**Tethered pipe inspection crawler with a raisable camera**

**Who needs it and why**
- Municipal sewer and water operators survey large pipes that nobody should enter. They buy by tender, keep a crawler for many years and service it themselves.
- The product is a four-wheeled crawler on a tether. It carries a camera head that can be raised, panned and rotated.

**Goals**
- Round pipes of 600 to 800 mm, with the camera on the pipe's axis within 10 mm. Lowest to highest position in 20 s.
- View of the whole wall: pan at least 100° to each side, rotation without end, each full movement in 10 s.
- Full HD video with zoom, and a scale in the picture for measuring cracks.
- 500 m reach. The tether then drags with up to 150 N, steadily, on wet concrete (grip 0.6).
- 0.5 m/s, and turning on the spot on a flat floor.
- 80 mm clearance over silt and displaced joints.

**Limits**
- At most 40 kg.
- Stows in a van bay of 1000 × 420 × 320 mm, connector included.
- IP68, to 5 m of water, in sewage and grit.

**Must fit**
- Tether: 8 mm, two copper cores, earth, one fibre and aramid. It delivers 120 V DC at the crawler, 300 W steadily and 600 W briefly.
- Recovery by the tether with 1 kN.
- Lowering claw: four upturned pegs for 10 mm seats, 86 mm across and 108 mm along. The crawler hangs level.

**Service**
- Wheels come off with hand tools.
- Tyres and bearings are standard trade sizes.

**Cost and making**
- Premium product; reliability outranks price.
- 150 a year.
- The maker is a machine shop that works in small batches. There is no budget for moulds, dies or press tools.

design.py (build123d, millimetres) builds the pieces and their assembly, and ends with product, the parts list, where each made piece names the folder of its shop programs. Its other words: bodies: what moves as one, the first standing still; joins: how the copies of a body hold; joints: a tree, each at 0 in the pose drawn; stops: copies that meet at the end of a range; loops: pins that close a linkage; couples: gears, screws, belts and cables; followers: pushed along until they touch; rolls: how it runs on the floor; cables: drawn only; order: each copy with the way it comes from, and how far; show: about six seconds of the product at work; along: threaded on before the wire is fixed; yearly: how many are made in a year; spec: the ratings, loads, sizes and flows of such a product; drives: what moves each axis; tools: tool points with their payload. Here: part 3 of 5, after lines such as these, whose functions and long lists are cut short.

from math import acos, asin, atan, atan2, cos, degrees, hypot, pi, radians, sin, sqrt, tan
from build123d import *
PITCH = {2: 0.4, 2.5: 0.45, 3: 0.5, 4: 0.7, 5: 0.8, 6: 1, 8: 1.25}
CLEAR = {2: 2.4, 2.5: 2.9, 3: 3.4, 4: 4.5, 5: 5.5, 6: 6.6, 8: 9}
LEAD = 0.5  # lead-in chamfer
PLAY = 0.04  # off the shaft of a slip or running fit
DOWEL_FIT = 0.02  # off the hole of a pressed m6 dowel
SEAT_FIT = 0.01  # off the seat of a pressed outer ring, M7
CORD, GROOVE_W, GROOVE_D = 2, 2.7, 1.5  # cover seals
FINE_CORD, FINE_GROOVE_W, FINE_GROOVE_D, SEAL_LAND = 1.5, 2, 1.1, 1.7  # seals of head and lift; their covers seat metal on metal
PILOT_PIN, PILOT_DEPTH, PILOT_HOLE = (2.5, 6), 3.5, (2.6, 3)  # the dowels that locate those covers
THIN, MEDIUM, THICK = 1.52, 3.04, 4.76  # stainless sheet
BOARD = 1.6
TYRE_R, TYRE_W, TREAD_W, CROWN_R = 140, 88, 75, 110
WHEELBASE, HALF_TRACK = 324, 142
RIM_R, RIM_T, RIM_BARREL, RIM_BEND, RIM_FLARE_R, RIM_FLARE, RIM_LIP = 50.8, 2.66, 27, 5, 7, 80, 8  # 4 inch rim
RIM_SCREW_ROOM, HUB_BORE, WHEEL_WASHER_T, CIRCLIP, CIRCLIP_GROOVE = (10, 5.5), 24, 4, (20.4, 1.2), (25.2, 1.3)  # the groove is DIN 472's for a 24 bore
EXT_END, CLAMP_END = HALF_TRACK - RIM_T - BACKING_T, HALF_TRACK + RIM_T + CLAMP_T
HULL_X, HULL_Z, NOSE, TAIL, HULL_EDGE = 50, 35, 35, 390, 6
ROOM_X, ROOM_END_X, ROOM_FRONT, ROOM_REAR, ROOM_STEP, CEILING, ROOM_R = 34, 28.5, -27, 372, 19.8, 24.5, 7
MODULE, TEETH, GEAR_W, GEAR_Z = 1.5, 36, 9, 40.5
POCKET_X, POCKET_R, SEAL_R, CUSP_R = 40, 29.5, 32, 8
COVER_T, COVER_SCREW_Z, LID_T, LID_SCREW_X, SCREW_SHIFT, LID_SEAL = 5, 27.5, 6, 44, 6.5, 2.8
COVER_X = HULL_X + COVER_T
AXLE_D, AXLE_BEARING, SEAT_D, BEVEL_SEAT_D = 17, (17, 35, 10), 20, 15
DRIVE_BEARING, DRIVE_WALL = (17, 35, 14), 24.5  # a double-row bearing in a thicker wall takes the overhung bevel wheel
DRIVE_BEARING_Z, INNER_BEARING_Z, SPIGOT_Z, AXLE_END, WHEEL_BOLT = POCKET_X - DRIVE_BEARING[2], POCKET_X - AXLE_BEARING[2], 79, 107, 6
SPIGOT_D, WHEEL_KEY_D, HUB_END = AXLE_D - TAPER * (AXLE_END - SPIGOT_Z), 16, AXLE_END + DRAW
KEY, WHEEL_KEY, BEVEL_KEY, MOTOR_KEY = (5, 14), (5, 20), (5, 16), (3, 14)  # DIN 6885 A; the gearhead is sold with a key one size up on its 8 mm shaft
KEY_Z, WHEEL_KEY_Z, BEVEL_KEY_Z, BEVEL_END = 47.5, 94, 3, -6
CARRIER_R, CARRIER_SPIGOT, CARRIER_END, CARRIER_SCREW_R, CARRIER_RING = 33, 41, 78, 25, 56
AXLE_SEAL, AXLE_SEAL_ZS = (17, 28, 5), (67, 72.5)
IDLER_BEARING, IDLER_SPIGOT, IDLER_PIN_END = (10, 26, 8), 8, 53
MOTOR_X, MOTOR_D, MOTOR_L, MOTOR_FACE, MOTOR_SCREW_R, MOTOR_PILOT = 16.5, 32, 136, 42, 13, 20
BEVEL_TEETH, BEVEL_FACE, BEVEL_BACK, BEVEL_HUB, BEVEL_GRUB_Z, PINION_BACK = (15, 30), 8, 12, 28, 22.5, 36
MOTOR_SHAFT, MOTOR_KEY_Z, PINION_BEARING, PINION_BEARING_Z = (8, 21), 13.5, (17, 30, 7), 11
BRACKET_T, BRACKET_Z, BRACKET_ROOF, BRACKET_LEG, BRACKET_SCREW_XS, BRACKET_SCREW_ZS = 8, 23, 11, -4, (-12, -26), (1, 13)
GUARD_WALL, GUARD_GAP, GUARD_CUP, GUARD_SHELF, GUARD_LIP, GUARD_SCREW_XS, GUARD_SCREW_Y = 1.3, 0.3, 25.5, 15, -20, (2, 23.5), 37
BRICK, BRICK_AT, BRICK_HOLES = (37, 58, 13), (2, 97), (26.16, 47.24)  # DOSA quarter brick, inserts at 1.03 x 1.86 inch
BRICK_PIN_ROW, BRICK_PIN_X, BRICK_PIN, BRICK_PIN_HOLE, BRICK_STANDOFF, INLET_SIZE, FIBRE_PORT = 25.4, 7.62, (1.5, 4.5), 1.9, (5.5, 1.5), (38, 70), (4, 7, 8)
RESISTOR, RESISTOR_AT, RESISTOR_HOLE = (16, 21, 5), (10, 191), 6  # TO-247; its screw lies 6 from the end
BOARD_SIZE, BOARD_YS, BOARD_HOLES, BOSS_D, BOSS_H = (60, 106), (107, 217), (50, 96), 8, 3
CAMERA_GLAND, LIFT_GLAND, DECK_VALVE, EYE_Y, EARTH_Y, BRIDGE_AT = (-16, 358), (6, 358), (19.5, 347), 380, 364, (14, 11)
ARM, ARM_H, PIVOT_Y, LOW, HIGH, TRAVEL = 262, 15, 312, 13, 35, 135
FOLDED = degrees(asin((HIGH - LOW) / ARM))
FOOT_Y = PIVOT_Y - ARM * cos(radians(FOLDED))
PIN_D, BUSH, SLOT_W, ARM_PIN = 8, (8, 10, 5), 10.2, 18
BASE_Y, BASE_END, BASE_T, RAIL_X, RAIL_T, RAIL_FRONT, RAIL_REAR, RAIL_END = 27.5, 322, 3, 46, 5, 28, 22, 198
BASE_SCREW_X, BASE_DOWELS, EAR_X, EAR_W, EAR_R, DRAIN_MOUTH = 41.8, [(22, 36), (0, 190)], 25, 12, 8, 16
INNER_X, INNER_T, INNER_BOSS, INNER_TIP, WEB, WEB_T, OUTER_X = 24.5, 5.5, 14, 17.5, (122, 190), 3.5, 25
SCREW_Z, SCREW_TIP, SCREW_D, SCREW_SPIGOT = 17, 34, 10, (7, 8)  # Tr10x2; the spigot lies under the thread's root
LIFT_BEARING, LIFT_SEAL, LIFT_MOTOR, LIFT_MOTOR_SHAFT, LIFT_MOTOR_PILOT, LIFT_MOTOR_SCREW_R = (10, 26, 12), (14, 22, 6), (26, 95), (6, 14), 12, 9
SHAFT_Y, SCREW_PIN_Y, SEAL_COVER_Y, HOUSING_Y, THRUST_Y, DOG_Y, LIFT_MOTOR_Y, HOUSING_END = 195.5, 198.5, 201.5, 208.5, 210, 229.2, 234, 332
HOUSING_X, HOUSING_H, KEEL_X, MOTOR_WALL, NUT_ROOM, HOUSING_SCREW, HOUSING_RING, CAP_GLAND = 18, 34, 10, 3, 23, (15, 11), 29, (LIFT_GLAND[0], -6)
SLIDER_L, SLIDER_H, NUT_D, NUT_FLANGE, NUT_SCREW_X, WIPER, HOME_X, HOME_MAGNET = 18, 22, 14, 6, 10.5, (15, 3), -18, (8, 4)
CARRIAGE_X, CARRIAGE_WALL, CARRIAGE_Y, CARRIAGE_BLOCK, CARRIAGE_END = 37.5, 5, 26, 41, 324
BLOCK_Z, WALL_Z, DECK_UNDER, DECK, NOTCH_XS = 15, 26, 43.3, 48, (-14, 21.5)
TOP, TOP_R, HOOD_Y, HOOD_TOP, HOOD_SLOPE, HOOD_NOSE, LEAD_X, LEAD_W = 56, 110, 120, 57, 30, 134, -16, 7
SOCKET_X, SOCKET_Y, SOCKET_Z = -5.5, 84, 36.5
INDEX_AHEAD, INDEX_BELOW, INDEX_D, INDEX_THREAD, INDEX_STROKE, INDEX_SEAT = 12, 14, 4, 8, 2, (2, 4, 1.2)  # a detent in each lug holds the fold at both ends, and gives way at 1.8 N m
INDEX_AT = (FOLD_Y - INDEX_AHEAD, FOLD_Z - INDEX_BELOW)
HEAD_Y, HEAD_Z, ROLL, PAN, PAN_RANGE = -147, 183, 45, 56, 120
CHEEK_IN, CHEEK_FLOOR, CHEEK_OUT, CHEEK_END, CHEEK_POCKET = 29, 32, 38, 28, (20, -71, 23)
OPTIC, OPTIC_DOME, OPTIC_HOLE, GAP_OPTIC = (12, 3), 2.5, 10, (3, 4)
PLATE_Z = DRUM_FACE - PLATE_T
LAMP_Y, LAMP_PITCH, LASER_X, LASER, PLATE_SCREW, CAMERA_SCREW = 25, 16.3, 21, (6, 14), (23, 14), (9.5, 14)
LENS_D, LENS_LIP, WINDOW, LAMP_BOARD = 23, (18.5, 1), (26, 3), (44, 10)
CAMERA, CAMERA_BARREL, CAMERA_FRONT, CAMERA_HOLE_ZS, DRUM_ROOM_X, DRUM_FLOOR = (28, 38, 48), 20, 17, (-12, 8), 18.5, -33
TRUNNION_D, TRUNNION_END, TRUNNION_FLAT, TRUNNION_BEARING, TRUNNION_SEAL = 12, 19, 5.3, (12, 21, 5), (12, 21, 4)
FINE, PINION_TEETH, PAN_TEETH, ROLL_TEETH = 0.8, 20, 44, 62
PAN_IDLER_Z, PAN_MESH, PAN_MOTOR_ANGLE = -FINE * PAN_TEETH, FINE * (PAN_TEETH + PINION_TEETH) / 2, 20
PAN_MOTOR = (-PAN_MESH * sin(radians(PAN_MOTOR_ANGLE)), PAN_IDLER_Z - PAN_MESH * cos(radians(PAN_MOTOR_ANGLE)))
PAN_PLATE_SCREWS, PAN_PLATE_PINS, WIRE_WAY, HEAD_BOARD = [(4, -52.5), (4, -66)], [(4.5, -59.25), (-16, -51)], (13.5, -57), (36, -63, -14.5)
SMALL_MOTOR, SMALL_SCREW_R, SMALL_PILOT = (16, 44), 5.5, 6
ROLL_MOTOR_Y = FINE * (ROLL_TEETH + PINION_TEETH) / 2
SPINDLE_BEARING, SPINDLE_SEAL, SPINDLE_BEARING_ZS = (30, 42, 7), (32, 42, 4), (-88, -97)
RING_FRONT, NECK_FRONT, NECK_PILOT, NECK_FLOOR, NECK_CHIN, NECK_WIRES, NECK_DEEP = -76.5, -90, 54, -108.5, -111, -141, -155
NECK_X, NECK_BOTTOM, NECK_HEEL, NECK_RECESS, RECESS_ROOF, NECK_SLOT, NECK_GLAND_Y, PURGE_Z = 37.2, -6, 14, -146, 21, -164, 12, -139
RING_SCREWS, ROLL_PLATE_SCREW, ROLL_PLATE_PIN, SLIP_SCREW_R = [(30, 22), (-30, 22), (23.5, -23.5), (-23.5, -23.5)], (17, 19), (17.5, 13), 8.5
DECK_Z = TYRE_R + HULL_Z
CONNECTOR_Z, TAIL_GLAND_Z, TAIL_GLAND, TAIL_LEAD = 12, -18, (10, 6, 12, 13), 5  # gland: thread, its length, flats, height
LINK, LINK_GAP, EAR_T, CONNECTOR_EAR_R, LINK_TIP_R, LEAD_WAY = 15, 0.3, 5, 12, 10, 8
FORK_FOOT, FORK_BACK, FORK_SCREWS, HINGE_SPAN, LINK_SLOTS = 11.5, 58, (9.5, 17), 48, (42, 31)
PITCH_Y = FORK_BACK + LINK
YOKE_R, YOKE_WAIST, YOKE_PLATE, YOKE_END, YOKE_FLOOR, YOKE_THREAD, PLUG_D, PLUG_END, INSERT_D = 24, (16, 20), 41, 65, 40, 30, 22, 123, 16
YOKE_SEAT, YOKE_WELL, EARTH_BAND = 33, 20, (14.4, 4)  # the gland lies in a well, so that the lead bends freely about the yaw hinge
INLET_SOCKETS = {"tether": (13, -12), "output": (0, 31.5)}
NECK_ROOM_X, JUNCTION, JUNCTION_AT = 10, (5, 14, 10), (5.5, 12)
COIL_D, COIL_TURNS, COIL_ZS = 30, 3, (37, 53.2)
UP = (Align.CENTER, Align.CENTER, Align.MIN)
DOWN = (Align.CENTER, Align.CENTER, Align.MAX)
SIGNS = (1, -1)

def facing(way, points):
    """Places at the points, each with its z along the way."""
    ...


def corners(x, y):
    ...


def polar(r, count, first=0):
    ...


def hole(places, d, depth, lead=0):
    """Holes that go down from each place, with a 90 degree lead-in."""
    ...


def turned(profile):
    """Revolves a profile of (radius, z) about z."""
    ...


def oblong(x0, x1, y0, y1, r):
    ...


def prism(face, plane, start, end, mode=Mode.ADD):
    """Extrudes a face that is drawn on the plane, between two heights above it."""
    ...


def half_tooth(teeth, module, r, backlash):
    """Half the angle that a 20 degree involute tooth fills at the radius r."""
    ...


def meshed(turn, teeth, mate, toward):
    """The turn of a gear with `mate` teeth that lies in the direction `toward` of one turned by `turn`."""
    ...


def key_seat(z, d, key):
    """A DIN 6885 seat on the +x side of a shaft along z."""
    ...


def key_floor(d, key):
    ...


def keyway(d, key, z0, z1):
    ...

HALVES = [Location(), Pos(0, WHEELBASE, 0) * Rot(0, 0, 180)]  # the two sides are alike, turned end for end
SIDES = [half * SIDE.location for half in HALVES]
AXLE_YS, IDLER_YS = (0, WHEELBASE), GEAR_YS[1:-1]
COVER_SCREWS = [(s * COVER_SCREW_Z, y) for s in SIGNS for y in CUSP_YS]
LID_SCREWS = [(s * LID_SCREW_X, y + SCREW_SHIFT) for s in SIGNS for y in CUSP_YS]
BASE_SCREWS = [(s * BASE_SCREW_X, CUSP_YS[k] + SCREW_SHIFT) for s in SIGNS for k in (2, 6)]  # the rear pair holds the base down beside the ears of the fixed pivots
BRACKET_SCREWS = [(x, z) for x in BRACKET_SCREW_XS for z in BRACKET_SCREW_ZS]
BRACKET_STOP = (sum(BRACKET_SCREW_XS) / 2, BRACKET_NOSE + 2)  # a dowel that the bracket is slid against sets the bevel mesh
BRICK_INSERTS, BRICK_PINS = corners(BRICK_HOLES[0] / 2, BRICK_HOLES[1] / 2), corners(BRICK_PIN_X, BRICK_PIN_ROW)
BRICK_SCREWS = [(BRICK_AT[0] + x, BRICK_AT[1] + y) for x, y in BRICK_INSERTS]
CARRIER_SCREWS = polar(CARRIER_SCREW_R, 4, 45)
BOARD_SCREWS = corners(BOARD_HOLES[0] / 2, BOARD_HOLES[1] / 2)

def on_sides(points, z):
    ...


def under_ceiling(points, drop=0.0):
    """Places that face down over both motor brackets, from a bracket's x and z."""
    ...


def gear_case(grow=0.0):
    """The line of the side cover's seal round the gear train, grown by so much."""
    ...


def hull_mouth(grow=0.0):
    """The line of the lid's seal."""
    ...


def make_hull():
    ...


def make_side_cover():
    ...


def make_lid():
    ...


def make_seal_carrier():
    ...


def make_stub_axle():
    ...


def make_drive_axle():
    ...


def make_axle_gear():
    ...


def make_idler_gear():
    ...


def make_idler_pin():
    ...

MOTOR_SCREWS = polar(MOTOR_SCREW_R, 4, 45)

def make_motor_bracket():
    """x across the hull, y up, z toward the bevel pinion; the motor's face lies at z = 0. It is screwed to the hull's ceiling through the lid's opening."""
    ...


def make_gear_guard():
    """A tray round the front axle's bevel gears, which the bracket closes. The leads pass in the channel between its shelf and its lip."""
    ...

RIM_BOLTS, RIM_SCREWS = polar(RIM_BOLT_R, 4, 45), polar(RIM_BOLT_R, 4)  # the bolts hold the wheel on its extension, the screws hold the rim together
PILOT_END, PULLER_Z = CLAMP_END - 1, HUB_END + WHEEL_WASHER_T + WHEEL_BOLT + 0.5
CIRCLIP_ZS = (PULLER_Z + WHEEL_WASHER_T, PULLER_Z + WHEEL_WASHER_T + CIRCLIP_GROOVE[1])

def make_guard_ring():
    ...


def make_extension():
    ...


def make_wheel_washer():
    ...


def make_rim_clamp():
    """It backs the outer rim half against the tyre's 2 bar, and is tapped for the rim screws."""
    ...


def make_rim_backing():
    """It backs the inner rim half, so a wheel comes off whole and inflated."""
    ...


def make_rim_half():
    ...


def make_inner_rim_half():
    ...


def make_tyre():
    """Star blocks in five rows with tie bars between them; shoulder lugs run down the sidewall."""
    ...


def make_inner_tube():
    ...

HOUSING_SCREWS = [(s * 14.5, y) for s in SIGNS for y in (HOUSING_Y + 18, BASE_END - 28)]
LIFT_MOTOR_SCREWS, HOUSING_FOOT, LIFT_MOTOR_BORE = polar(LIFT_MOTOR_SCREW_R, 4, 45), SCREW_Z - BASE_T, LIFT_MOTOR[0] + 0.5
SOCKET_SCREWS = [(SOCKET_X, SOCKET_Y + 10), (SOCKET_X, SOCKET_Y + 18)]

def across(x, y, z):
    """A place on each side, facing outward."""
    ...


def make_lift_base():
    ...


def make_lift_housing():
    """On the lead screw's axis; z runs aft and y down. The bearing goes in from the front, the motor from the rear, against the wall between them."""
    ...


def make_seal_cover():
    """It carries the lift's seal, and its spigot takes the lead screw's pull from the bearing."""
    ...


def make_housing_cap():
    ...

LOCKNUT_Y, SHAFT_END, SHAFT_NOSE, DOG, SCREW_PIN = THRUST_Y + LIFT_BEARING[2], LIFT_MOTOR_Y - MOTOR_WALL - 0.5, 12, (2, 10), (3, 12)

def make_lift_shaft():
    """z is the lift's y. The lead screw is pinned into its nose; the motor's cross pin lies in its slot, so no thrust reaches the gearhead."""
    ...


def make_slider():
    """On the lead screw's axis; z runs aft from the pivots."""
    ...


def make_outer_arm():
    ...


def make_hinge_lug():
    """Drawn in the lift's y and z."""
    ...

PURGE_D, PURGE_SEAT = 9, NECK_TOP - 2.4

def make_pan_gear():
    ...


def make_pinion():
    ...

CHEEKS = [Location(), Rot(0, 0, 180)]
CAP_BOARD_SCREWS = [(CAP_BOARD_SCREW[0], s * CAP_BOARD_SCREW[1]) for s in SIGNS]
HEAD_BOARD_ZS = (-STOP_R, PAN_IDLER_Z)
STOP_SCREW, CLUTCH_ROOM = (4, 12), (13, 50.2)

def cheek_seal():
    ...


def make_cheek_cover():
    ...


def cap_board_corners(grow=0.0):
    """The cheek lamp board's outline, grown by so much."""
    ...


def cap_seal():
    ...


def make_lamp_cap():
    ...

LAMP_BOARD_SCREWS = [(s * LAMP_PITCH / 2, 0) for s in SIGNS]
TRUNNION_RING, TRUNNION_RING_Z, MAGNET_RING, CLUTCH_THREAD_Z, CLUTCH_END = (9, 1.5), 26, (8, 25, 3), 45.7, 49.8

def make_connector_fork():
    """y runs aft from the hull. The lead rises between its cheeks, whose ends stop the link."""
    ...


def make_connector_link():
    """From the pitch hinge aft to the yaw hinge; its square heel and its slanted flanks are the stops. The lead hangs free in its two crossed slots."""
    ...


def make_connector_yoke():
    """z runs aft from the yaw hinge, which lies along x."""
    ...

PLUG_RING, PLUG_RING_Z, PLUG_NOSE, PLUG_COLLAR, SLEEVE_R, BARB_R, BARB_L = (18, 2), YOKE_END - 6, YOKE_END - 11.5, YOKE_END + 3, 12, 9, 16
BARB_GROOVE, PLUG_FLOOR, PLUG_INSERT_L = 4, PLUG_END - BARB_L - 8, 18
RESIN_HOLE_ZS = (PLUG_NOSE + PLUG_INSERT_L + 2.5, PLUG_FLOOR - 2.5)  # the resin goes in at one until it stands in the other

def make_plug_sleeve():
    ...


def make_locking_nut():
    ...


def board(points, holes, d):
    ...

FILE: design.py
def board_corners(w, h):
    return [(-w / 2, -h / 2), (w / 2, -h / 2), (w / 2, h / 2), (-w / 2, h / 2)]


HEAD_BOARD_CORNERS = [(x, y + (HEAD_BOARD[1] + HEAD_BOARD[2]) / 2) for x, y in board_corners(HEAD_BOARD[0], HEAD_BOARD[2] - HEAD_BOARD[1])]
HEAD_BOARD_SCREWS = [(0, z) for z in HEAD_BOARD_ZS]


def make_drive_board():
    return board(board_corners(*BOARD_SIZE), BOARD_SCREWS, 3.2)


def make_control_board():
    return board(board_corners(*BOARD_SIZE), BOARD_SCREWS, 3.2)


def make_inlet_board():
    """The converter's carrier."""
    with BuildPart() as p:
        add(board(board_corners(*INLET_SIZE), BRICK_INSERTS, 3.2))
        hole([(x, y, BOARD) for x, y in BRICK_PINS], BRICK_PIN_HOLE, BOARD)
        hole([Pos(*INLET_SOCKETS["output"]) * Pos(s * 3, 0, BOARD) for s in SIGNS], 2.15, BOARD)  # the 36 V leads are soldered in
    return p.part


def make_head_board():
    return board(HEAD_BOARD_CORNERS, HEAD_BOARD_SCREWS, 2.2)


def make_drum_lamp_board():
    return board(board_corners(*LAMP_BOARD), LAMP_BOARD_SCREWS, 2.2)


def make_cheek_lamp_board():
    return board(cap_board_corners(), CAP_BOARD_SCREWS, 2.2)


# ================================================================ bought parts
def revolved(profile):
    with BuildPart() as p:
        turned(profile)
    return p.part


def ring(bore, outside, width, lead=0):
    edge = (lead,) if lead else ()
    return revolved([(bore / 2, 0), (outside / 2, 0, *edge), (outside / 2, width, *edge), (bore / 2, width)])


def screw(head, d, length, key, top, sink=0):
    """A socket screw: the head's profile from its rim to the axis, and a plain shank."""
    with BuildPart() as p:
        turned([(0, -length), (d / 2, -length, 0.1 * d), (d / 2, -sink), *head, (0, top)] if head else [(0, -length), (d / 2, -length, 0.12 * d), (d / 2, 0), (0, 0)])
        with BuildSketch(Plane.XY.offset(top)):
            RegularPolygon(key / 2, 6, major_radius=False)
        extrude(amount=-min(0.5 * d, 0.75 * (top + sink) or d), mode=Mode.SUBTRACT)
    return p.part


def cap_screw(d, length):
    head, key = {2: (3.8, 1.5), 2.5: (4.5, 2), 3: (5.5, 2.5), 4: (7, 3), 5: (8.5, 4), 6: (10, 5), 8: (13, 6)}[d]
    return screw([(head / 2, 0), (head / 2, d, 0.1 * d)], d, length, key, d)


def button_screw(d, length):
    head, high, key = {2.5: (4.7, 1.4, 1.5), 3: (5.7, 1.65, 2), 4: (7.6, 2.2, 2.5)}[d]
    return screw([(head / 2, 0), (head / 2, 0.15 * high), (0.42 * head, 0.55 * high), (0.27 * head, high)], d, length, key, high)


def flat_screw(d, length):
    return screw([(1.12 * d, 0)], d, length, {3: 2, 4: 2.5}[d], 0, 0.62 * d)


def grub_screw(d, length):
    return screw([], d, length, d / 2 - 0.1 * (d < 3), 0)


def shoulder_screw(d, shoulder, thread, length, head):
    """z = 0 is the face that its shoulder seats on."""
    r = (d - PLAY) / 2
    return screw([(r, 0), (r, shoulder), (head / 2, shoulder), (head / 2, shoulder + 2, 0.4)], thread, length, thread / 2 + 1, shoulder + 2)


def hex_nut(d, flats, high):
    with BuildPart() as p:
        with BuildSketch():
            RegularPolygon(flats / 2, 6, major_radius=False)
            Circle(d / 2, mode=Mode.SUBTRACT)
        extrude(amount=high)
    return p.part


def dowel(d, length):
    return revolved([(0, 0), (d / 2, 0, 0.1 * d), (d / 2, length, 0.1 * d), (0, length)])


def inner_ring(size):
    bore, outside, width = size
    land = bore / 2 + 0.16 * (outside - bore)
    return revolved([(bore / 2, 0, 0.3), (land, 0), (land, width), (bore / 2, width, 0.3)])


def outer_ring(size, flange=0):
    """With balls and shields."""
    bore, outside, width = size
    land, r = bore / 2 + 0.16 * (outside - bore) + 0.05, outside / 2
    lip = r - 0.16 * (outside - bore)
    rim = [(r, width - flange), (r + 1, width - flange), (r + 1, width)] if flange else [(r, width, 0.3)]
    return revolved([(land, 0.3), (lip, 0.3), (lip, 0), (r, 0, 0.3), *rim, (lip, width), (lip, width - 0.3), (land, width - 0.3)])


def lip_seal(size):
    """It holds the pressure on its open side, +z: the gas at the inner axle seal, the water at the outer one."""
    shaft, outside, width = size
    r, out = shaft / 2, outside / 2
    return revolved([(r + 0.5, 0), (out, 0, 0.3), (out, width, 0.3), (out - 1.2, width), (out - 1.2, 1.2), (r + 1.4, 1.2), (r + 1.2, width - 0.6),
                     (r + 0.3, width - 0.6), (r - 0.15, width - 1.4), (r + 0.5, width - 2.4)])


def twin_seal(size):
    """Two lips back to back, with grease between them: one holds the gas in, the other the water out."""
    shaft, outside, width = size
    r, out, web = shaft / 2, outside / 2, width / 2 - 0.5
    half = [(out, 0, 0.3), (out - 1.2, 0), (out - 1.2, web), (r + 1.3, web), (r + 1.1, 0.3), (r + 0.3, 0.3), (r - 0.15, 0.9), (r + 0.5, web)]
    return revolved(half + [(q[0], width - q[1], *q[2:]) for q in half[::-1]])


def disc_springs(bore, outside, thick, high):
    """Three in series, as fitted."""
    a, b, cone = bore / 2, outside / 2, high / 3 - thick
    return revolved([(a, cone), (b - 0.8, 0), (b, 0), (b, thick), (a + 0.8, high / 3), (b, thick + 2 * cone), (b, high - cone), (a + 0.8, high), (a, high),
                     (a, high - thick), (b - 0.8, 2 * high / 3), (a, high - thick - 2 * cone)])


def wave_spring(bore, outside, strip, high, waves=4):
    def section(f):
        z = (high - strip) * (1 - cos(2 * pi * f)) / 2
        return Plane.XZ.rotated((0, 0, 360 * f / waves)) * Face(Wire.make_polygon([(bore / 2, z), (outside / 2, z), (outside / 2, z + strip), (bore / 2, z + strip)]))

    with BuildPart() as wave:
        loft([section(k / 12) for k in range(13)])
    with BuildPart() as p:
        with PolarLocations(0, waves):
            add(wave.part)
    return p.part


def o_ring(bore, cord):
    with BuildPart() as p:
        Torus((bore + cord) / 2, cord / 2)
    return p.part


def cord_ring(line, cord=CORD):
    """An O-ring as it lies in a groove along the rim of a face."""
    path = line.faces()[0].outer_wire()
    with BuildPart() as p:
        with BuildSketch(Plane(path @ 0, z_dir=path % 0)):
            Circle(cord / 2)
        sweep(path=path)
    return p.part


def parallel_key(key):
    """It stands on the floor of its seat, along z."""
    with BuildPart() as p:
        with BuildSketch(Plane.YZ):
            SlotOverall(key[1], key[0], rotation=90)
        extrude(amount=key[0])
    return p.part


def gland(thread, length, flats, high, cable):
    with BuildPart() as p:
        turned([(cable / 2, -length), (thread / 2, -length), (thread / 2, 0.25 * high), (0.52 * flats, 0.25 * high), (0.52 * flats, high, 0.16 * flats), (cable / 2, high)])
        with BuildSketch():
            RegularPolygon(flats / 2, 6, major_radius=False)
            Circle(cable / 2, mode=Mode.SUBTRACT)
        extrude(amount=0.16 * high)
    return p.part


def block(x, y, z, holes=(), d=3, depth=6):
    """A potted module that stands on z = 0, with tapped holes in that face."""
    with BuildPart() as p:
        Box(x, y, z, align=UP)
        if holes:
            hole(facing((0, 0, -1), [(a, b, 0) for a, b in holes]), d, depth)
    return p.part


def converter():
    """Its inserts stand proud and carry the inlet board."""
    top = BRICK[2] - BRICK_STANDOFF[1]
    with BuildPart() as p:
        Box(*BRICK[:2], top, align=UP)
        with Locations(*BRICK_INSERTS):
            Cylinder(BRICK_STANDOFF[0] / 2, BRICK[2], align=UP)
        hole([(x, y, BRICK[2]) for x, y in BRICK_INSERTS], 3, BRICK[2])
        with Locations(*[(x, y, top) for x, y in BRICK_PINS]):
            Cylinder(BRICK_PIN[0] / 2, BRICK_PIN[1], align=UP)
    return p.part


def transceiver():
    """With an LC receptacle in its end."""
    x, side, length = FIBRE_PORT
    with BuildPart() as p:
        add(block(*BRICK, BRICK_INSERTS))
        with Locations((x, (BRICK[1] + length) / 2, side)):
            Box(side, length, side)
    return p.part


def brake_resistor():
    """On its screw's axis; the leads leave at -y."""
    with BuildPart() as p:
        with Locations((0, RESISTOR_HOLE - RESISTOR[1] / 2)):
            Box(*RESISTOR, align=DOWN)
        hole([(0, 0, 0)], 3.6, RESISTOR[2])
    return p.part


def circlip():
    """As it lies in its groove, with the eyes for the pliers."""
    eyes = [(CIRCLIP[0] / 2 - 0.3, s * 3.4) for s in SIGNS]
    with BuildPart() as p:
        with BuildSketch():
            Circle(CIRCLIP_GROOVE[0] / 2)
            Circle(CIRCLIP[0] / 2, mode=Mode.SUBTRACT)
            with Locations(*eyes):
                Circle(2)
                Circle(1, mode=Mode.SUBTRACT)
            Rectangle(HUB_BORE, 3.4, align=(Align.MIN, Align.CENTER), mode=Mode.SUBTRACT)
        extrude(amount=CIRCLIP[1])
    return p.part


def bevel_gear(teeth, mate, bore, hub, back, key, key_from=0, grub_z=None):
    """A stock bevel gear with its apex at the origin, a gap on +y, its keyway on +x and a set screw on -x."""
    cone = atan(teeth / mate)
    reach, virtual = MODULE * teeth / 2 / sin(cone), teeth / cos(cone)
    at = lambda f, high: (f * (reach * sin(cone) + high * cos(cone)), f * (reach * cos(cone) - high * sin(cone)))
    toe, middle = 1 - BEVEL_FACE / reach, MODULE * virtual / 2
    heel_root, toe_root = at(1, -2.2 * MODULE), at(toe, -2 * MODULE)
    flank = []
    for high in (-1.25, -0.6, 0, 0.55, 1.15):
        r = middle + high * MODULE
        a = pi / virtual - half_tooth(virtual, MODULE, r, 0.2)
        flank.append((r * sin(a), r * cos(a) - middle))
    gap = lambda f: Face(Wire.make_polygon([(s * f * w, *at(f, h)) for s in SIGNS for w, h in flank[::s]]))
    with BuildPart() as one:
        loft([gap(toe - 0.05), gap(1.05)], ruled=True)
    with BuildPart() as p:
        turned([(bore / 2, toe_root[1]), toe_root, at(toe, MODULE), at(1, MODULE), heel_root, (hub / 2, heel_root[1]), (hub / 2, back), (bore / 2, back)])
        add([Rot(0, 0, 360 * k / teeth) * one.part for k in range(teeth)], mode=Mode.SUBTRACT)
        keyway(bore, key, key_from, back)
        if grub_z:
            hole(facing((-1, 0, 0), [(-hub / 2, 0, grub_z)]), 4, hub / 2)
    return p.part


def gearmotor(d, length, pilot, shaft, screws=(), screw_d=3):
    """The case of a gearmotor with its encoder; its face is z = 0."""
    with BuildPart() as p:
        seam = -0.4 * length
        turned([(shaft / 2 + 1, -8), (shaft / 2 + 1, -6), (shaft / 2 + 0.05, -6), (shaft / 2 + 0.05, pilot[1]), (pilot[0] / 2, pilot[1]), (pilot[0] / 2, 0), (d / 2, 0, 0.3), (d / 2, seam), (d / 2 - 0.3, seam),
                (d / 2 - 0.3, -length, 0.5), (0, -length), (0, -8)])
        if screws:
            hole([(x, y, 0) for x, y in screws], screw_d, 2 * screw_d + 1)
    return p.part


def motor_shaft(d, length, flat=0.0, key=None, play=0.0, pin_z=None):
    """A gearhead's output shaft, with the collar that holds it in the case."""
    with BuildPart() as p:
        turned([(0, -7.95), (d / 2 + 0.9, -7.95), (d / 2 + 0.9, -6.05), ((d - play) / 2, -6.05), ((d - play) / 2, length, 0.3), (0, length)])
        if flat:
            with Locations((d / 2 - flat + 1, 0, 0.3 * length)):
                Box(2, d, length, align=UP, mode=Mode.SUBTRACT)
        if key:
            key_seat(MOTOR_KEY_Z, d, key)
        if pin_z:
            hole(facing((1, 0, 0), [(d / 2, 0, pin_z)]), DOG[0] + DOWEL_FIT, d)
    return p.part


def lead_screw():
    """z is the lift's y; a hex key in its tip winds the lift down by hand."""
    d, length = SCREW_SPIGOT
    with BuildPart() as p:
        turned([(0, SCREW_TIP), (SCREW_D / 2, SCREW_TIP, 1), (SCREW_D / 2, SHAFT_Y), ((d - PLAY) / 2, SHAFT_Y), ((d - PLAY) / 2, SHAFT_Y + length, LEAD), (0, SHAFT_Y + length)])
        hole(facing((1, 0, 0), [(d / 2, 0, SCREW_PIN_Y)]), SCREW_PIN[0], d)
        with BuildSketch(Plane.XY.offset(SCREW_TIP)):
            RegularPolygon(2, 6, major_radius=False)
        extrude(amount=5, mode=Mode.SUBTRACT)
    return p.part

def index_plunger():
    """Body and cone-pointed pin, which stands in its seat; z = 0 is the lug's outer face. The spring lies behind the pin."""
    r, shank, high, heel = INDEX_D / 2, THICK - 0.2, 5, -0.5
    with BuildPart() as body:
        turned([(r, -shank), (INDEX_THREAD / 2, -shank, LEAD), (INDEX_THREAD / 2, high), (0, high), (0, heel + INDEX_STROKE), (r, heel + INDEX_STROKE)])
        with BuildSketch():
            RegularPolygon(5, 6, major_radius=False)
            Circle(r, mode=Mode.SUBTRACT)
        extrude(amount=high - 1)
    tip, flat = NECK_X - INDEX_SEAT[2] - CARRIAGE_X - THICK + 0.1, INDEX_SEAT[0] / 2 + 0.1
    return body.part, revolved([(0, tip), (flat, tip), (r - PLAY / 2, tip + r - PLAY / 2 - flat), (r - PLAY / 2, heel), (0, heel)])


def insert(length):
    """A connector insert with the groove of its earth band."""
    r, groove, half = (INSERT_D - 0.06) / 2, EARTH_BAND[0] / 2, EARTH_BAND[1] / 2
    return revolved([(1.5, 0), (r, 0, LEAD), (r, length / 2 - half), (groove, length / 2 - half), (groove, length / 2 + half), (r, length / 2 + half), (r, length, LEAD), (1.5, length)])


def lead_nut():
    with BuildPart() as p:
        Cylinder(NUT_D / 2 - 0.02, SLIDER_L - WIPER[1], align=UP)
        prism(oblong(-13.7, 13.7, -8.5, 8.5, 3), Plane.XY, -NUT_FLANGE, 0)
        hole([(0, 0, SLIDER_L)], SCREW_D + 0.1, SLIDER_L + NUT_FLANGE)
        hole(facing((0, 0, -1), [(0, 0, -NUT_FLANGE)]), *WIPER)
        hole([(s * NUT_SCREW_X, 0, 0) for s in SIGNS], CLEAR[3], NUT_FLANGE)
    return p.part


def lamp_optic():
    r, high = OPTIC[0] / 2 - 0.05, OPTIC[1]
    with BuildPart() as p:
        with BuildSketch(Plane.XZ):
            with BuildLine():
                Polyline((0, high + OPTIC_DOME), (0, 0), (r, 0), (r, high))
                TangentArc((0, high + OPTIC_DOME), (r, high), tangent=(1, 0))
            make_face()
        revolve(axis=Axis.Z)
    return p.part


def camera_block():
    with BuildPart() as p:
        with Locations((0, 0, CAMERA_FRONT)):
            Box(*CAMERA, align=DOWN)
            Cylinder(CAMERA_BARREL / 2, PLATE_Z - CAMERA_FRONT - 0.5, align=UP)
        hole([(0, 0, PLATE_Z - 0.5)], CAMERA_BARREL - 4, 1, 1)
        hole(facing((1, 0, 0), [(CAMERA[0] / 2, s * 10, z) for s in SIGNS for z in CAMERA_HOLE_ZS]), 2.5, 5)
    return p.part


def slip_ring():
    with BuildPart() as p:
        turned([(0, 0), (11, 0), (11, 1.5), (6.25, 1.5), (6.25, 22), (3.05, 22), (3.05, 10), (0, 10)])
        hole([(s * SLIP_SCREW_R, 0, 1.5) for s in SIGNS], 2.2, 1.5)
    return p.part


def camera_socket():
    """It hangs under the deck, z = 0, with its mouth toward -y."""
    drop = DECK_UNDER - SOCKET_Z
    with BuildPart() as p:
        prism(oblong(-8, 8, 0, 23, 1), Plane.XY, -2 * drop, 0)
        hole([(0, y - SOCKET_Y, 0) for _, y in SOCKET_SCREWS], 3, 5)
        hole(facing((0, -1, 0), [(0, 0, -drop)]), 10, 7)
    return p.part


def earth_lug():
    with BuildPart() as p:
        prism(oblong(-3.5, 12, -3.5, 3.5, 3), Plane.XY, 0, BOARD)
        hole([(0, 0, BOARD)], 3.2, BOARD)
    return p.part


def lead_clip():
    """On the lead's axis, which runs along y."""
    floor = DECK + 2 - COIL_ZS[1]
    with BuildPart() as p:
        with BuildSketch(Plane.XZ):
            Rectangle(LEAD_W, -2 * floor)
            Circle(2.5, mode=Mode.SUBTRACT)
            Rectangle(3, LEAD_W, align=(Align.CENTER, Align.MIN), mode=Mode.SUBTRACT)
        extrude(amount=6, both=True)
    return p.part


def eye_bolt():
    """For the rope that steadies the claw's load and hauls the crawler back; its ring lies in y and z, the plane of that pull."""
    with BuildPart() as p:
        turned([(0, -13), (4, -13, 0.8), (4, 0), (10, 0), (10, 3), (7, 6), (0, 6)])
        with Locations(Pos(0, 0, 18.5) * Rot(0, 90, 0)):
            Torus(14, 4)
    return p.part


def fill_valve(thread, length, flats, high):
    with BuildPart() as p:
        turned([(0, -length), (thread / 2, -length), (thread / 2, 0), (0.45 * flats, 0), (0.45 * flats, high, 0.4), (0, high)])
        with BuildSketch():
            RegularPolygon(flats / 2, 6, major_radius=False)
        extrude(amount=0.7 * high)
    return p.part


def thread(d, start, end, male=False, pitch=None):
    return {"male": male, "d": d, "pitch": pitch or PITCH[d], "from": list(start), "to": list(end)}


def many(name, first, last=None):
    """Names of copies: 1 to first, or first to last."""
    return [f"{name}-{k}" for k in (range(first, last + 1) if last else range(1, first + 1))]


def spot(place, x=0, y=0, z=0):
    return [round(v, 3) for v in (place * Pos(x, y, z)).position]


def way(place, x=0, y=0, z=1):
    return [round(v, 6) for v in (place * Pos(x, y, z)).position - place.position]


# ================================================================ places
TRACTOR, LIFT = Pos(0, 0, TYRE_R), Pos(0, 0, DECK_Z)
FLIP = Rot(180, 0, 0)
FLANKS = [TRACTOR * side for side in SIDES]  # the right side, then the left
HUBS = [flank * Pos(0, y) for flank in FLANKS for y in AXLE_YS]  # on each side the driven axle first
AXLE_BEARINGS = [hub * Pos(0, 0, COVER_X + 0.1) for hub in HUBS] + [hub * Pos(0, 0, INNER_BEARING_Z) for hub in HUBS[1::2]]  # in the carriers, then in the hull
IDLERS = [flank * Pos(0, y) * Rot(0, 0, 180 / TEETH * (k % 2 == 0)) for flank in FLANKS for k, y in enumerate(IDLER_YS)]
APEXES = [flank * Pos(0, 0, -MOTOR_X) for flank in FLANKS]
MOTORS = [apex * Pos(0, MOTOR_FACE) * Rot(90, 0, 0) for apex in APEXES]
BRACKETS = [TRACTOR * half * Plane((0, MOTOR_FACE, 0), x_dir=(1, 0, 0), z_dir=(0, -1, 0)).location for half in HALVES]
BRICKS = [flank * Pos(*BRICK_AT, ROOM_X) * FLIP for flank in FLANKS]
LID = TRACTOR * Pos(0, 0, -HULL_Z)
BOARDS, INLET = [LID * Pos(0, y, BOSS_H) for y in BOARD_YS], BRICKS[0] * Pos(0, 0, BRICK[2])
AFT = Rot(-90, 0, 0)  # z aft, y down
SCREW_AXIS = LIFT * Pos(0, 0, SCREW_Z) * AFT
HOUSING, SLIDER = SCREW_AXIS * Pos(0, 0, HOUSING_Y), SCREW_AXIS * Pos(0, 0, FOOT_Y)
SEAL_COVER, HOUSING_CAP, LIFT_DRIVE = SCREW_AXIS * Pos(0, 0, SEAL_COVER_Y), SCREW_AXIS * Pos(0, 0, HOUSING_END), SCREW_AXIS * Pos(0, 0, LIFT_MOTOR_Y) * FLIP
INNER_ARM = LIFT * Pos(0, PIVOT_Y, LOW) * Rot(-FOLDED, 0, 0)
NECK = Pos(0, HEAD_Y, HEAD_Z) * Rot(90, 0, 0)
HEAD = NECK * Rot(0, 0, ROLL)
DRUM = HEAD * Rot(-PAN, 0, 0)
HEAD_CHEEKS = [HEAD * cheek for cheek in CHEEKS]
CHEEK_SIDES = [cheek * Plane.YZ.location for cheek in HEAD_CHEEKS]  # x, y: the head's y and z; z outward
TRUNNIONS = [DRUM * Plane((0, 0, 0), x_dir=(0, 0, 1), z_dir=(s, 0, 0)).location for s in SIGNS]
LAMP_BOARDS = [DRUM * Pos(0, s * LAMP_Y, PLATE_Z - BOARD) for s in SIGNS]
IDLER_TURN = meshed(0, PAN_TEETH, PAN_TEETH, 270)
ROLL_PINION = NECK * Pos(0, ROLL_MOTOR_Y, NECK_FLOOR) * Rot(0, 0, meshed(ROLL, ROLL_TEETH, PINION_TEETH, 90) % (360 / PINION_TEETH) + 90)
PAN_PINION = CHEEK_SIDES[0] * Pos(*PAN_MOTOR, CHEEK_FLOOR) * Rot(0, 0, meshed(IDLER_TURN, PAN_TEETH, PINION_TEETH, 270 - PAN_MOTOR_ANGLE) % (360 / PINION_TEETH) + 270)
SMALL_MOTORS = [NECK * Pos(0, ROLL_MOTOR_Y, NECK_FLOOR), CHEEK_SIDES[0] * Pos(*PAN_MOTOR, CHEEK_FLOOR)]
PLATE_FACE, PURGE = NECK_FLOOR + THIN, NECK * facing((0, 1, 0), [(0, PURGE_SEAT, PURGE_Z)])[0]
NECK_JUNCTION = NECK * Pos(*JUNCTION_AT, NECK_FLOOR - JUNCTION[2])
CONNECTOR = TRACTOR * Pos(0, TAIL, CONNECTOR_Z)
PITCH_HINGE = CONNECTOR * Pos(0, PITCH_Y, 0)
YOKE = PITCH_HINGE * Plane((0, HINGE_SPAN, 0), x_dir=(0, 0, 1), z_dir=(0, 1, 0)).location
SHORT, MIDDLE, LONG, LONGEST = 5.5, 8, CARRIAGE_X + 0.5 - INNER_X, RAIL_X + RAIL_T + 0.5 - INNER_X  # shoulders of the pivot screws
PIVOT_THREADS = {SHORT: 6.5, MIDDLE: 5, LONG: 6.5, LONGEST: 6.5}
UPPER_ROLLER, LOWER_ROLLER = 13, 21
INDEXES = [LIFT * place for place in across(CARRIAGE_X + THICK, *INDEX_AT)]
HOME_SWITCH, SOCKET_INSERT_L = (12, 8, 4), PLUG_NOSE - YOKE_FLOOR - 0.1

if __name__ == "__main__":
    tyre, tube, rim, extension, guard, washer = make_tyre(), make_inner_tube(), make_rim_half(), make_extension(), make_guard_ring(), make_wheel_washer()
    cover, carrier, axle_gear, idler_gear, idler_pin = make_side_cover(), make_seal_carrier(), make_axle_gear(), make_idler_gear(), make_idler_pin()
    drive_axle, stub_axle, bracket, outer_arm, lug = make_drive_axle(), make_stub_axle(), make_motor_bracket(), make_outer_arm(), make_hinge_lug()
    pinion, pan_gear, cheek_cover, rim_clamp = make_pinion(), make_pan_gear(), make_cheek_cover(), make_rim_clamp()
    inner_rim, rim_backing, gear_guard = make_inner_rim_half(), make_rim_backing(), make_gear_guard()
    lamp_cap, drum_lamps, cheek_lamps = make_lamp_cap(), make_drum_lamp_board(), make_cheek_lamp_board()
    bevel_wheel = bevel_gear(*BEVEL_TEETH[::-1], BEVEL_SEAT_D, BEVEL_HUB, MOTOR_X + BEVEL_BACK, BEVEL_KEY, grub_z=BEVEL_GRUB_Z)
    bevel_pinion = bevel_gear(*BEVEL_TEETH, MOTOR_SHAFT[0], PINION_BEARING[0] + SEAT_FIT, PINION_BACK, MOTOR_KEY, MOTOR_FACE - MOTOR_SHAFT[1])
    wheel_motor, wheel_shaft = gearmotor(MOTOR_D, MOTOR_L, (MOTOR_PILOT - PLAY, 2), MOTOR_SHAFT[0], MOTOR_SCREWS), motor_shaft(*MOTOR_SHAFT, key=MOTOR_KEY, play=0.03)
    small_motor, small_shaft = gearmotor(*SMALL_MOTOR, (SMALL_PILOT - DOWEL_FIT, 1.2), 3, polar(SMALL_SCREW_R, 2), 2), motor_shaft(3, 14.8, 0.4)
    axle_in, axle_out, idler_in, idler_out = inner_ring(AXLE_BEARING), outer_ring(AXLE_BEARING), inner_ring(IDLER_BEARING), outer_ring(IDLER_BEARING)
    drive_in, drive_out, spindle_in, spindle_out = inner_ring(DRIVE_BEARING), outer_ring(DRIVE_BEARING), inner_ring(SPINDLE_BEARING), outer_ring(SPINDLE_BEARING)
    trunnion_in, trunnion_out = inner_ring(TRUNNION_BEARING), outer_ring(TRUNNION_BEARING, 1.1)
    pinion_in, pinion_out, motor_key = inner_ring(PINION_BEARING), outer_ring(PINION_BEARING), parallel_key(MOTOR_KEY)
    axle_seal, trunnion_seal, cover_ring = lip_seal(AXLE_SEAL), twin_seal(TRUNNION_SEAL), cord_ring(gear_case())
    carrier_ring, trunnion_ring = o_ring(CARRIER_RING, CORD), o_ring(*TRUNNION_RING)
    housing_ring, cheek_ring, cap_ring = o_ring(HOUSING_RING, FINE_CORD), cord_ring(cheek_seal(), FINE_CORD), cord_ring(cap_seal(), FINE_CORD)
    key, bevel_key, bush, optic, gap_optic = parallel_key(KEY), parallel_key(BEVEL_KEY), ring(*BUSH), lamp_optic(), dowel(GAP_OPTIC[0] - 0.06, GAP_OPTIC[1])
    big_gland, small_gland, laser = gland(12, 8, 15, 22, 5), gland(8, 3, 10, 11, 4), dowel(LASER[0] - 0.06, LASER[1])
    tail_gland, wheel_circlip, wiper = gland(*TAIL_GLAND, TAIL_LEAD), circlip(), ring(SCREW_D - 0.2, *WIPER, 0.3)
    pivots = {length: shoulder_screw(PIN_D, length, 6, threaded, 12) for length, threaded in PIVOT_THREADS.items()}
    caps = {size: cap_screw(*size) for size in ((2, 4), (2, 5), (2, 6), (2.5, 8), (2.5, 10), (3, 8), (3, 10), (3, 12), (3, 16), (3, 20), (4, 10), (4, 16), (5, 20), (6, 16), (6, 30))}
    flats = {size: flat_screw(*size) for size in ((3, 8), (3, 10), (4, 12))}
    buttons = {size: button_screw(*size) for size in ((2.5, 6), (3, 6), (3, 8), (3, 12), (4, 12))}
    grubs = {size: grub_screw(*size) for size in ((2, 3), (2, 5), (3, 3), (3, 5), (4, 6))}
    base_dowel, pilot_pin, wheel_key, desiccant = dowel(4, 10), dowel(*PILOT_PIN), parallel_key(WHEEL_KEY), block(24, 12, 5)
    arm_pin = revolved([(0, 0), (PIN_D / 2, 0, 0.8), (PIN_D / 2, ARM_PIN, LEAD), (2.5, ARM_PIN), (2.5, ARM_PIN - 8), (0, ARM_PIN - 8)])
    stop_pin = screw([], STOP_SCREW[0], CHEEK_OUT - CHEEK_IN, 2, 0) + Pos(0, 0, -STOP_SCREW[1]) * dowel(3, STOP_SCREW[1] - 5)
    upper_roller, lower_roller, earth_band = ring(*BUSH[:2], UPPER_ROLLER), ring(*BUSH[:2], LOWER_ROLLER), ring(EARTH_BAND[0], INSERT_D + 0.06, EARTH_BAND[1])
    index_body, index_pin = index_plunger()
    boot = revolved([(BARB_R - 1, 0), (SLEEVE_R, 0), (SLEEVE_R, BARB_L + 4), (8, BARB_L + 24), (5.5, BARB_L + 70), (4, BARB_L + 70), (4, BARB_L + 0.5),
                     (BARB_R - 0.2, BARB_L + 0.5), (BARB_R - 0.2, BARB_GROOVE), (BARB_R - 1, BARB_GROOVE)])
    camera_plug = revolved([(0, -6), (5, -6), (5, 0), (6.3, 0), (6.3, 10, LEAD), (5, 10), (5, 22), (3, 26), (0, 26)])

    assembly = Compound(children=[
        TRACTOR * make_hull(),  # Hull-1
        LID * make_lid(),  # Lid-1
        LID * Pos(0, 0, GROOVE_D / 2) * cord_ring(hull_mouth()),  # Lid O-ring-1
        *[LID * Pos(x, y, -LID_T) * FLIP * flats[4, 12] for x, y in LID_SCREWS],  # Lid screw
        *[flank * Pos(0, 0, HULL_X) * cover for flank in FLANKS],  # Side cover
        *[flank * Pos(0, 0, HULL_X - GROOVE_D / 2) * cover_ring for flank in FLANKS],  # Cover O-ring
        *[TRACTOR * place * flats[4, 12] for place in on_sides(COVER_SCREWS, COVER_X)],  # Cover screw
        *[hub * carrier for hub in HUBS],  # Seal carrier
        *[hub * Pos(0, 0, COVER_X - GROOVE_D / 2) * carrier_ring for hub in HUBS],  # Carrier O-ring
        *[hub * Pos(x, y, HULL_X) * FLIP * flats[3, 10] for hub in HUBS for x, y in CARRIER_SCREWS],  # Carrier screw
        *[hub * place * axle_seal for place in (Pos(0, 0, AXLE_SEAL_ZS[0] + AXLE_SEAL[2]) * FLIP, Pos(0, 0, AXLE_SEAL_ZS[1])) for hub in HUBS],  # Axle seal
        *[place * axle_out for place in AXLE_BEARINGS],  # Axle bearing outer ring
        *[place * axle_in for place in AXLE_BEARINGS],  # Axle bearing inner ring
        *[hub * Pos(0, 0, DRIVE_BEARING_Z) * drive_out for hub in HUBS[::2]],  # Drive bearing outer ring
        *[hub * Pos(0, 0, DRIVE_BEARING_Z) * drive_in for hub in HUBS[::2]],  # Drive bearing inner ring
        *[hub * drive_axle for hub in HUBS[::2]],  # Drive axle
        *[hub * stub_axle for hub in HUBS[1::2]],  # Stub axle
        *[hub * Pos(key_floor(SEAT_D, KEY), 0, KEY_Z) * key for hub in HUBS],  # Key
        *[hub * Pos(key_floor(WHEEL_KEY_D, WHEEL_KEY), 0, WHEEL_KEY_Z) * wheel_key for hub in HUBS],  # Wheel key
        *[hub * Pos(key_floor(BEVEL_SEAT_D, BEVEL_KEY), 0, BEVEL_KEY_Z) * bevel_key for hub in HUBS[::2]],  # Bevel key
        *[hub * axle_gear for hub in HUBS],  # Axle gear
        *[place * idler_pin for place in IDLERS],  # Idler pin
        *[place * idler_gear for place in IDLERS],  # Idler gear
        *[place * Pos(0, 0, GEAR_Z + 1) * idler_out for place in IDLERS],  # Idler bearing outer ring
        *[place * Pos(0, 0, GEAR_Z + 1) * idler_in for place in IDLERS],  # Idler bearing inner ring
        *[apex * bevel_wheel for apex in APEXES],  # Bevel wheel
        *[apex * Pos(-BEVEL_SEAT_D / 2 - 5.99, 0, BEVEL_GRUB_Z) * Rot(0, -90, 0) * grubs[4, 6] for apex in APEXES],  # Bevel wheel set screw
        *[apex * AFT * bevel_pinion for apex in APEXES],  # Bevel pinion
        *[place * Pos(key_floor(MOTOR_SHAFT[0], MOTOR_KEY), 0, MOTOR_KEY_Z) * motor_key for place in MOTORS],  # Motor key
        *[place * Pos(0, 0, PINION_BEARING_Z) * pinion_out for place in MOTORS],  # Pinion bearing outer ring
        *[place * Pos(0, 0, PINION_BEARING_Z) * pinion_in for place in MOTORS],  # Pinion bearing inner ring
        *[place * wheel_motor for place in MOTORS],  # Wheel motor
        *[place * wheel_shaft for place in MOTORS],  # Wheel motor shaft
        *[place * bracket for place in BRACKETS],  # Motor bracket
        *[place * Pos(x, y, BRACKET_T / 2) * caps[3, 10] for place in MOTORS for x, y in MOTOR_SCREWS],  # Motor screw
        *[TRACTOR * place * caps[4, 16] for place in under_ceiling(BRACKET_SCREWS, BRACKET_ROOF)],  # Bracket screw
        *[TRACTOR * place * base_dowel for place in under_ceiling([BRACKET_STOP], -6)],  # Bracket dowel
        TRACTOR * Pos(HOME_X, FOOT_Y + 2, CEILING) * FLIP * block(*HOME_SWITCH),  # Lift home switch-1
        *[TRACTOR * half * gear_guard for half in HALVES],  # Gear guard
        *[TRACTOR * half * Pos(x, GUARD_SCREW_Y, -GUARD_CUP) * FLIP * buttons[3, 8] for half in HALVES for x in GUARD_SCREW_XS],  # Guard screw
        TRACTOR * Pos(*RESISTOR_AT, CEILING) * brake_resistor(),  # Brake resistor-1
        TRACTOR * Pos(*RESISTOR_AT, CEILING - RESISTOR[2]) * FLIP * caps[3, 10],  # Resistor screw-1
        BRICKS[0] * converter(),  # Converter-1
        INLET * make_inlet_board(),  # Inlet board-1
        *[INLET * Pos(x, y, BOARD) * buttons[3, 6] for x, y in BRICK_INSERTS],  # Inlet board screw
        BRICKS[1] * transceiver(),  # Fibre transceiver-1
        *[TRACTOR * place * flats[3, 10] for place in on_sides(BRICK_SCREWS, POCKET_X)],  # Module screw
        BOARDS[0] * make_drive_board(),  # Drive board-1
        BOARDS[1] * make_control_board(),  # Control board-1
        *[place * Pos(x, y, BOARD) * buttons[3, 6] for place in BOARDS for x, y in BOARD_SCREWS],  # Board screw
        LID * Pos(BRIDGE_AT[0], BOARD_YS[0] + BRIDGE_AT[1], -0.25) * block(16, 20, BOSS_H + 0.5),  # Heat pad-1
        LID * Pos(0, EARTH_Y, BOSS_H) * Rot(0, 0, 180) * earth_lug(),  # Earth lug-1
        LID * Pos(0, EARTH_Y, BOSS_H + BOARD) * buttons[3, 6],  # Earth screw-1
        *[place * desiccant for place in (LID * Pos(0, ROOM_FRONT + BOSS_D, BOSS_H), DRUM * Pos(0, 32.9, -8) * Rot(90, 0, 0))],  # Desiccant
        LIFT * Pos(*CAMERA_GLAND) * big_gland,  # Gland-1
        *[place * tail_gland for place in (TRACTOR * Pos(0, TAIL, TAIL_GLAND_Z) * AFT, YOKE * Pos(0, 0, YOKE_SEAT) * FLIP)],  # Tail gland
        LIFT * Pos(*DECK_VALVE) * fill_valve(8, 8, 11, 10),  # Hull valve-1
        LIFT * Pos(0, EYE_Y) * eye_bolt(),  # Lowering eye-1

        *[hub * extension for hub in HUBS],  # Extension
        *[hub * guard for hub in HUBS],  # Guard ring
        *[hub * Pos(0, 0, z - HUB_END) * washer for z in (HUB_END, PULLER_Z) for hub in HUBS],  # Wheel washer
        *[hub * Pos(0, 0, HUB_END + WHEEL_WASHER_T) * caps[WHEEL_BOLT, 16] for hub in HUBS],  # Wheel bolt
        *[hub * Pos(0, 0, CIRCLIP_ZS[0]) * wheel_circlip for hub in HUBS],  # Wheel circlip
        *[hub * Pos(0, 0, EXT_END) * rim_backing for hub in HUBS],  # Rim backing
        *[hub * Pos(0, 0, HALF_TRACK) * FLIP * inner_rim for hub in HUBS],  # Inner rim half
        *[hub * Pos(0, 0, HALF_TRACK) * rim for hub in HUBS],  # Rim half
        *[hub * Pos(0, 0, HALF_TRACK + RIM_T) * rim_clamp for hub in HUBS],  # Rim clamp
        *[hub * Pos(x, y, EXT_END) * FLIP * caps[5, 20] for hub in HUBS for x, y in RIM_SCREWS],  # Rim screw
        *[hub * Pos(x, y, CLAMP_END) * caps[6, 30] for hub in HUBS for x, y in RIM_BOLTS],  # Rim bolt
        *[hub * Pos(0, 0, HALF_TRACK) * tube for hub in HUBS],  # Inner tube
        *[hub * Pos(0, 0, HALF_TRACK) * tyre for hub in HUBS],  # Tyre

        CONNECTOR * make_connector_fork(),  # Connector fork-1
        *[CONNECTOR * place * caps[5, 20] for place in facing((0, 1, 0), [(x, FORK_FOOT, z) for x, z in corners(*FORK_SCREWS)])],  # Connector screw
        PITCH_HINGE * make_connector_link(),  # Connector link-1
        YOKE * make_connector_yoke(),  # Connector yoke-1
        *[hinge * place * bush for hinge in (PITCH_HINGE, YOKE) for place in across(LINK + LINK_GAP, 0, 0)],  # Connector bush
        *[hinge * place * pivots[SHORT] for hinge in (PITCH_HINGE, YOKE) for place in across(LINK, 0, 0)],  # Connector pivot screw
        YOKE * Pos(0, 0, YOKE_FLOOR) * insert(SOCKET_INSERT_L),  # Tether socket insert-1
        YOKE * Pos(0, 0, YOKE_FLOOR + (SOCKET_INSERT_L - EARTH_BAND[1]) / 2) * earth_band,  # Socket earth band-1
        YOKE * Pos(0, 0, PLUG_NOSE) * insert(PLUG_INSERT_L),  # Tether plug insert-1
        YOKE * Pos(0, 0, PLUG_NOSE + (PLUG_INSERT_L - EARTH_BAND[1]) / 2) * earth_band,  # Plug earth band-1
        YOKE * Pos(0, 0, PLUG_NOSE + PLUG_INSERT_L) * ring(8, INSERT_D - 0.06, PLUG_FLOOR - PLUG_NOSE - PLUG_INSERT_L),  # Tether anchor-1
        YOKE * make_plug_sleeve(),  # Plug sleeve-1
        *[YOKE * across(SLEEVE_R - 0.3, 0, z)[0] * grubs[3, 3] for z in RESIN_HOLE_ZS],  # Resin screw
        YOKE * Pos(0, 0, PLUG_RING_Z) * o_ring(PLUG_RING[0] + 0.5, PLUG_RING[1]),  # Plug O-ring-1
        YOKE * make_locking_nut(),  # Locking nut-1
        YOKE * Pos(0, 0, PLUG_END - BARB_L) * boot,  # Bend relief-1
        *[place * small_gland for place in (HOUSING_CAP * Pos(*CAP_GLAND, MEDIUM), NECK * Pos(SOCKET_X, NECK_GLAND_Y, NECK_RECESS) * FLIP, LIFT * Pos(*LIFT_GLAND))],  # Small gland

        LIFT * make_lift_base(),  # Lift base-1
        *[LIFT * Pos(x, y, BASE_T - 10) * base_dowel for x, y in BASE_DOWELS],  # Base dowel
        *[LIFT * Pos(x, y, BASE_T) * caps[4, 10] for x, y in BASE_SCREWS],  # Base screw
        HOUSING * make_lift_housing(),  # Lift housing-1
        *[LIFT * Pos(x, y) * FLIP * flats[3, 8] for x, y in HOUSING_SCREWS],  # Housing screw
        SEAL_COVER * make_seal_cover(),  # Seal cover-1
        *[SEAL_COVER * Pos(x, y) * FLIP * caps[3, 16] for x, y in corners(*HOUSING_SCREW)],  # Seal cover screw
        SEAL_COVER * twin_seal(LIFT_SEAL),  # Lift seal-1
        *[place * housing_ring for place in (HOUSING * Pos(0, 0, FINE_GROOVE_D / 2), HOUSING_CAP * Pos(0, 0, -FINE_GROOVE_D / 2))],  # Housing O-ring
        SCREW_AXIS * Pos(0, 0, THRUST_Y) * outer_ring(LIFT_BEARING),  # Lift bearing outer ring-1
        SCREW_AXIS * Pos(0, 0, THRUST_Y) * inner_ring(LIFT_BEARING),  # Lift bearing inner ring-1

        SCREW_AXIS * make_lift_shaft(),  # Lift shaft-1
        SCREW_AXIS * lead_screw(),  # Lead screw-1
        SCREW_AXIS * across(-SCREW_PIN[1] / 2, 0, SCREW_PIN_Y)[0] * dowel(*SCREW_PIN),  # Lead screw pin-1
        SCREW_AXIS * Pos(0, 0, LOCKNUT_Y) * hex_nut(LIFT_BEARING[0], 16, 5),  # Lead screw locknut-1
        LIFT_DRIVE * gearmotor(*LIFT_MOTOR, (LIFT_MOTOR_PILOT - PLAY, 1.5), LIFT_MOTOR_SHAFT[0], LIFT_MOTOR_SCREWS, 2.5),  # Lift motor-1
        LIFT_DRIVE * motor_shaft(*LIFT_MOTOR_SHAFT, play=PLAY, pin_z=LIFT_MOTOR_Y - DOG_Y),  # Lift motor shaft-1
        SCREW_AXIS * across(-DOG[1] / 2, 0, DOG_Y)[0] * dowel(*DOG),  # Lift motor pin-1
        *[LIFT_DRIVE * Pos(x, y, MOTOR_WALL) * caps[2.5, 8] for x, y in LIFT_MOTOR_SCREWS],  # Lift motor screw
        HOUSING_CAP * make_housing_cap(),  # Housing cap-1
        *[HOUSING_CAP * Pos(x, y, MEDIUM) * caps[3, 10] for x, y in corners(*HOUSING_SCREW)],  # Housing cap screw
        SLIDER * make_slider(),  # Slider-1
        SLIDER * facing((0, -1, 0), [(HOME_X, SLIDER_H - 9, 0)])[0] * dowel(*HOME_MAGNET),  # Home magnet-1
        SLIDER * Pos(0, 0, -SLIDER_L / 2) * lead_nut(),  # Lead nut-1
        *[SLIDER * Pos(s * NUT_SCREW_X, 0, -SLIDER_L / 2 - NUT_FLANGE) * FLIP * caps[3, 12] for s in SIGNS],  # Lead nut screw
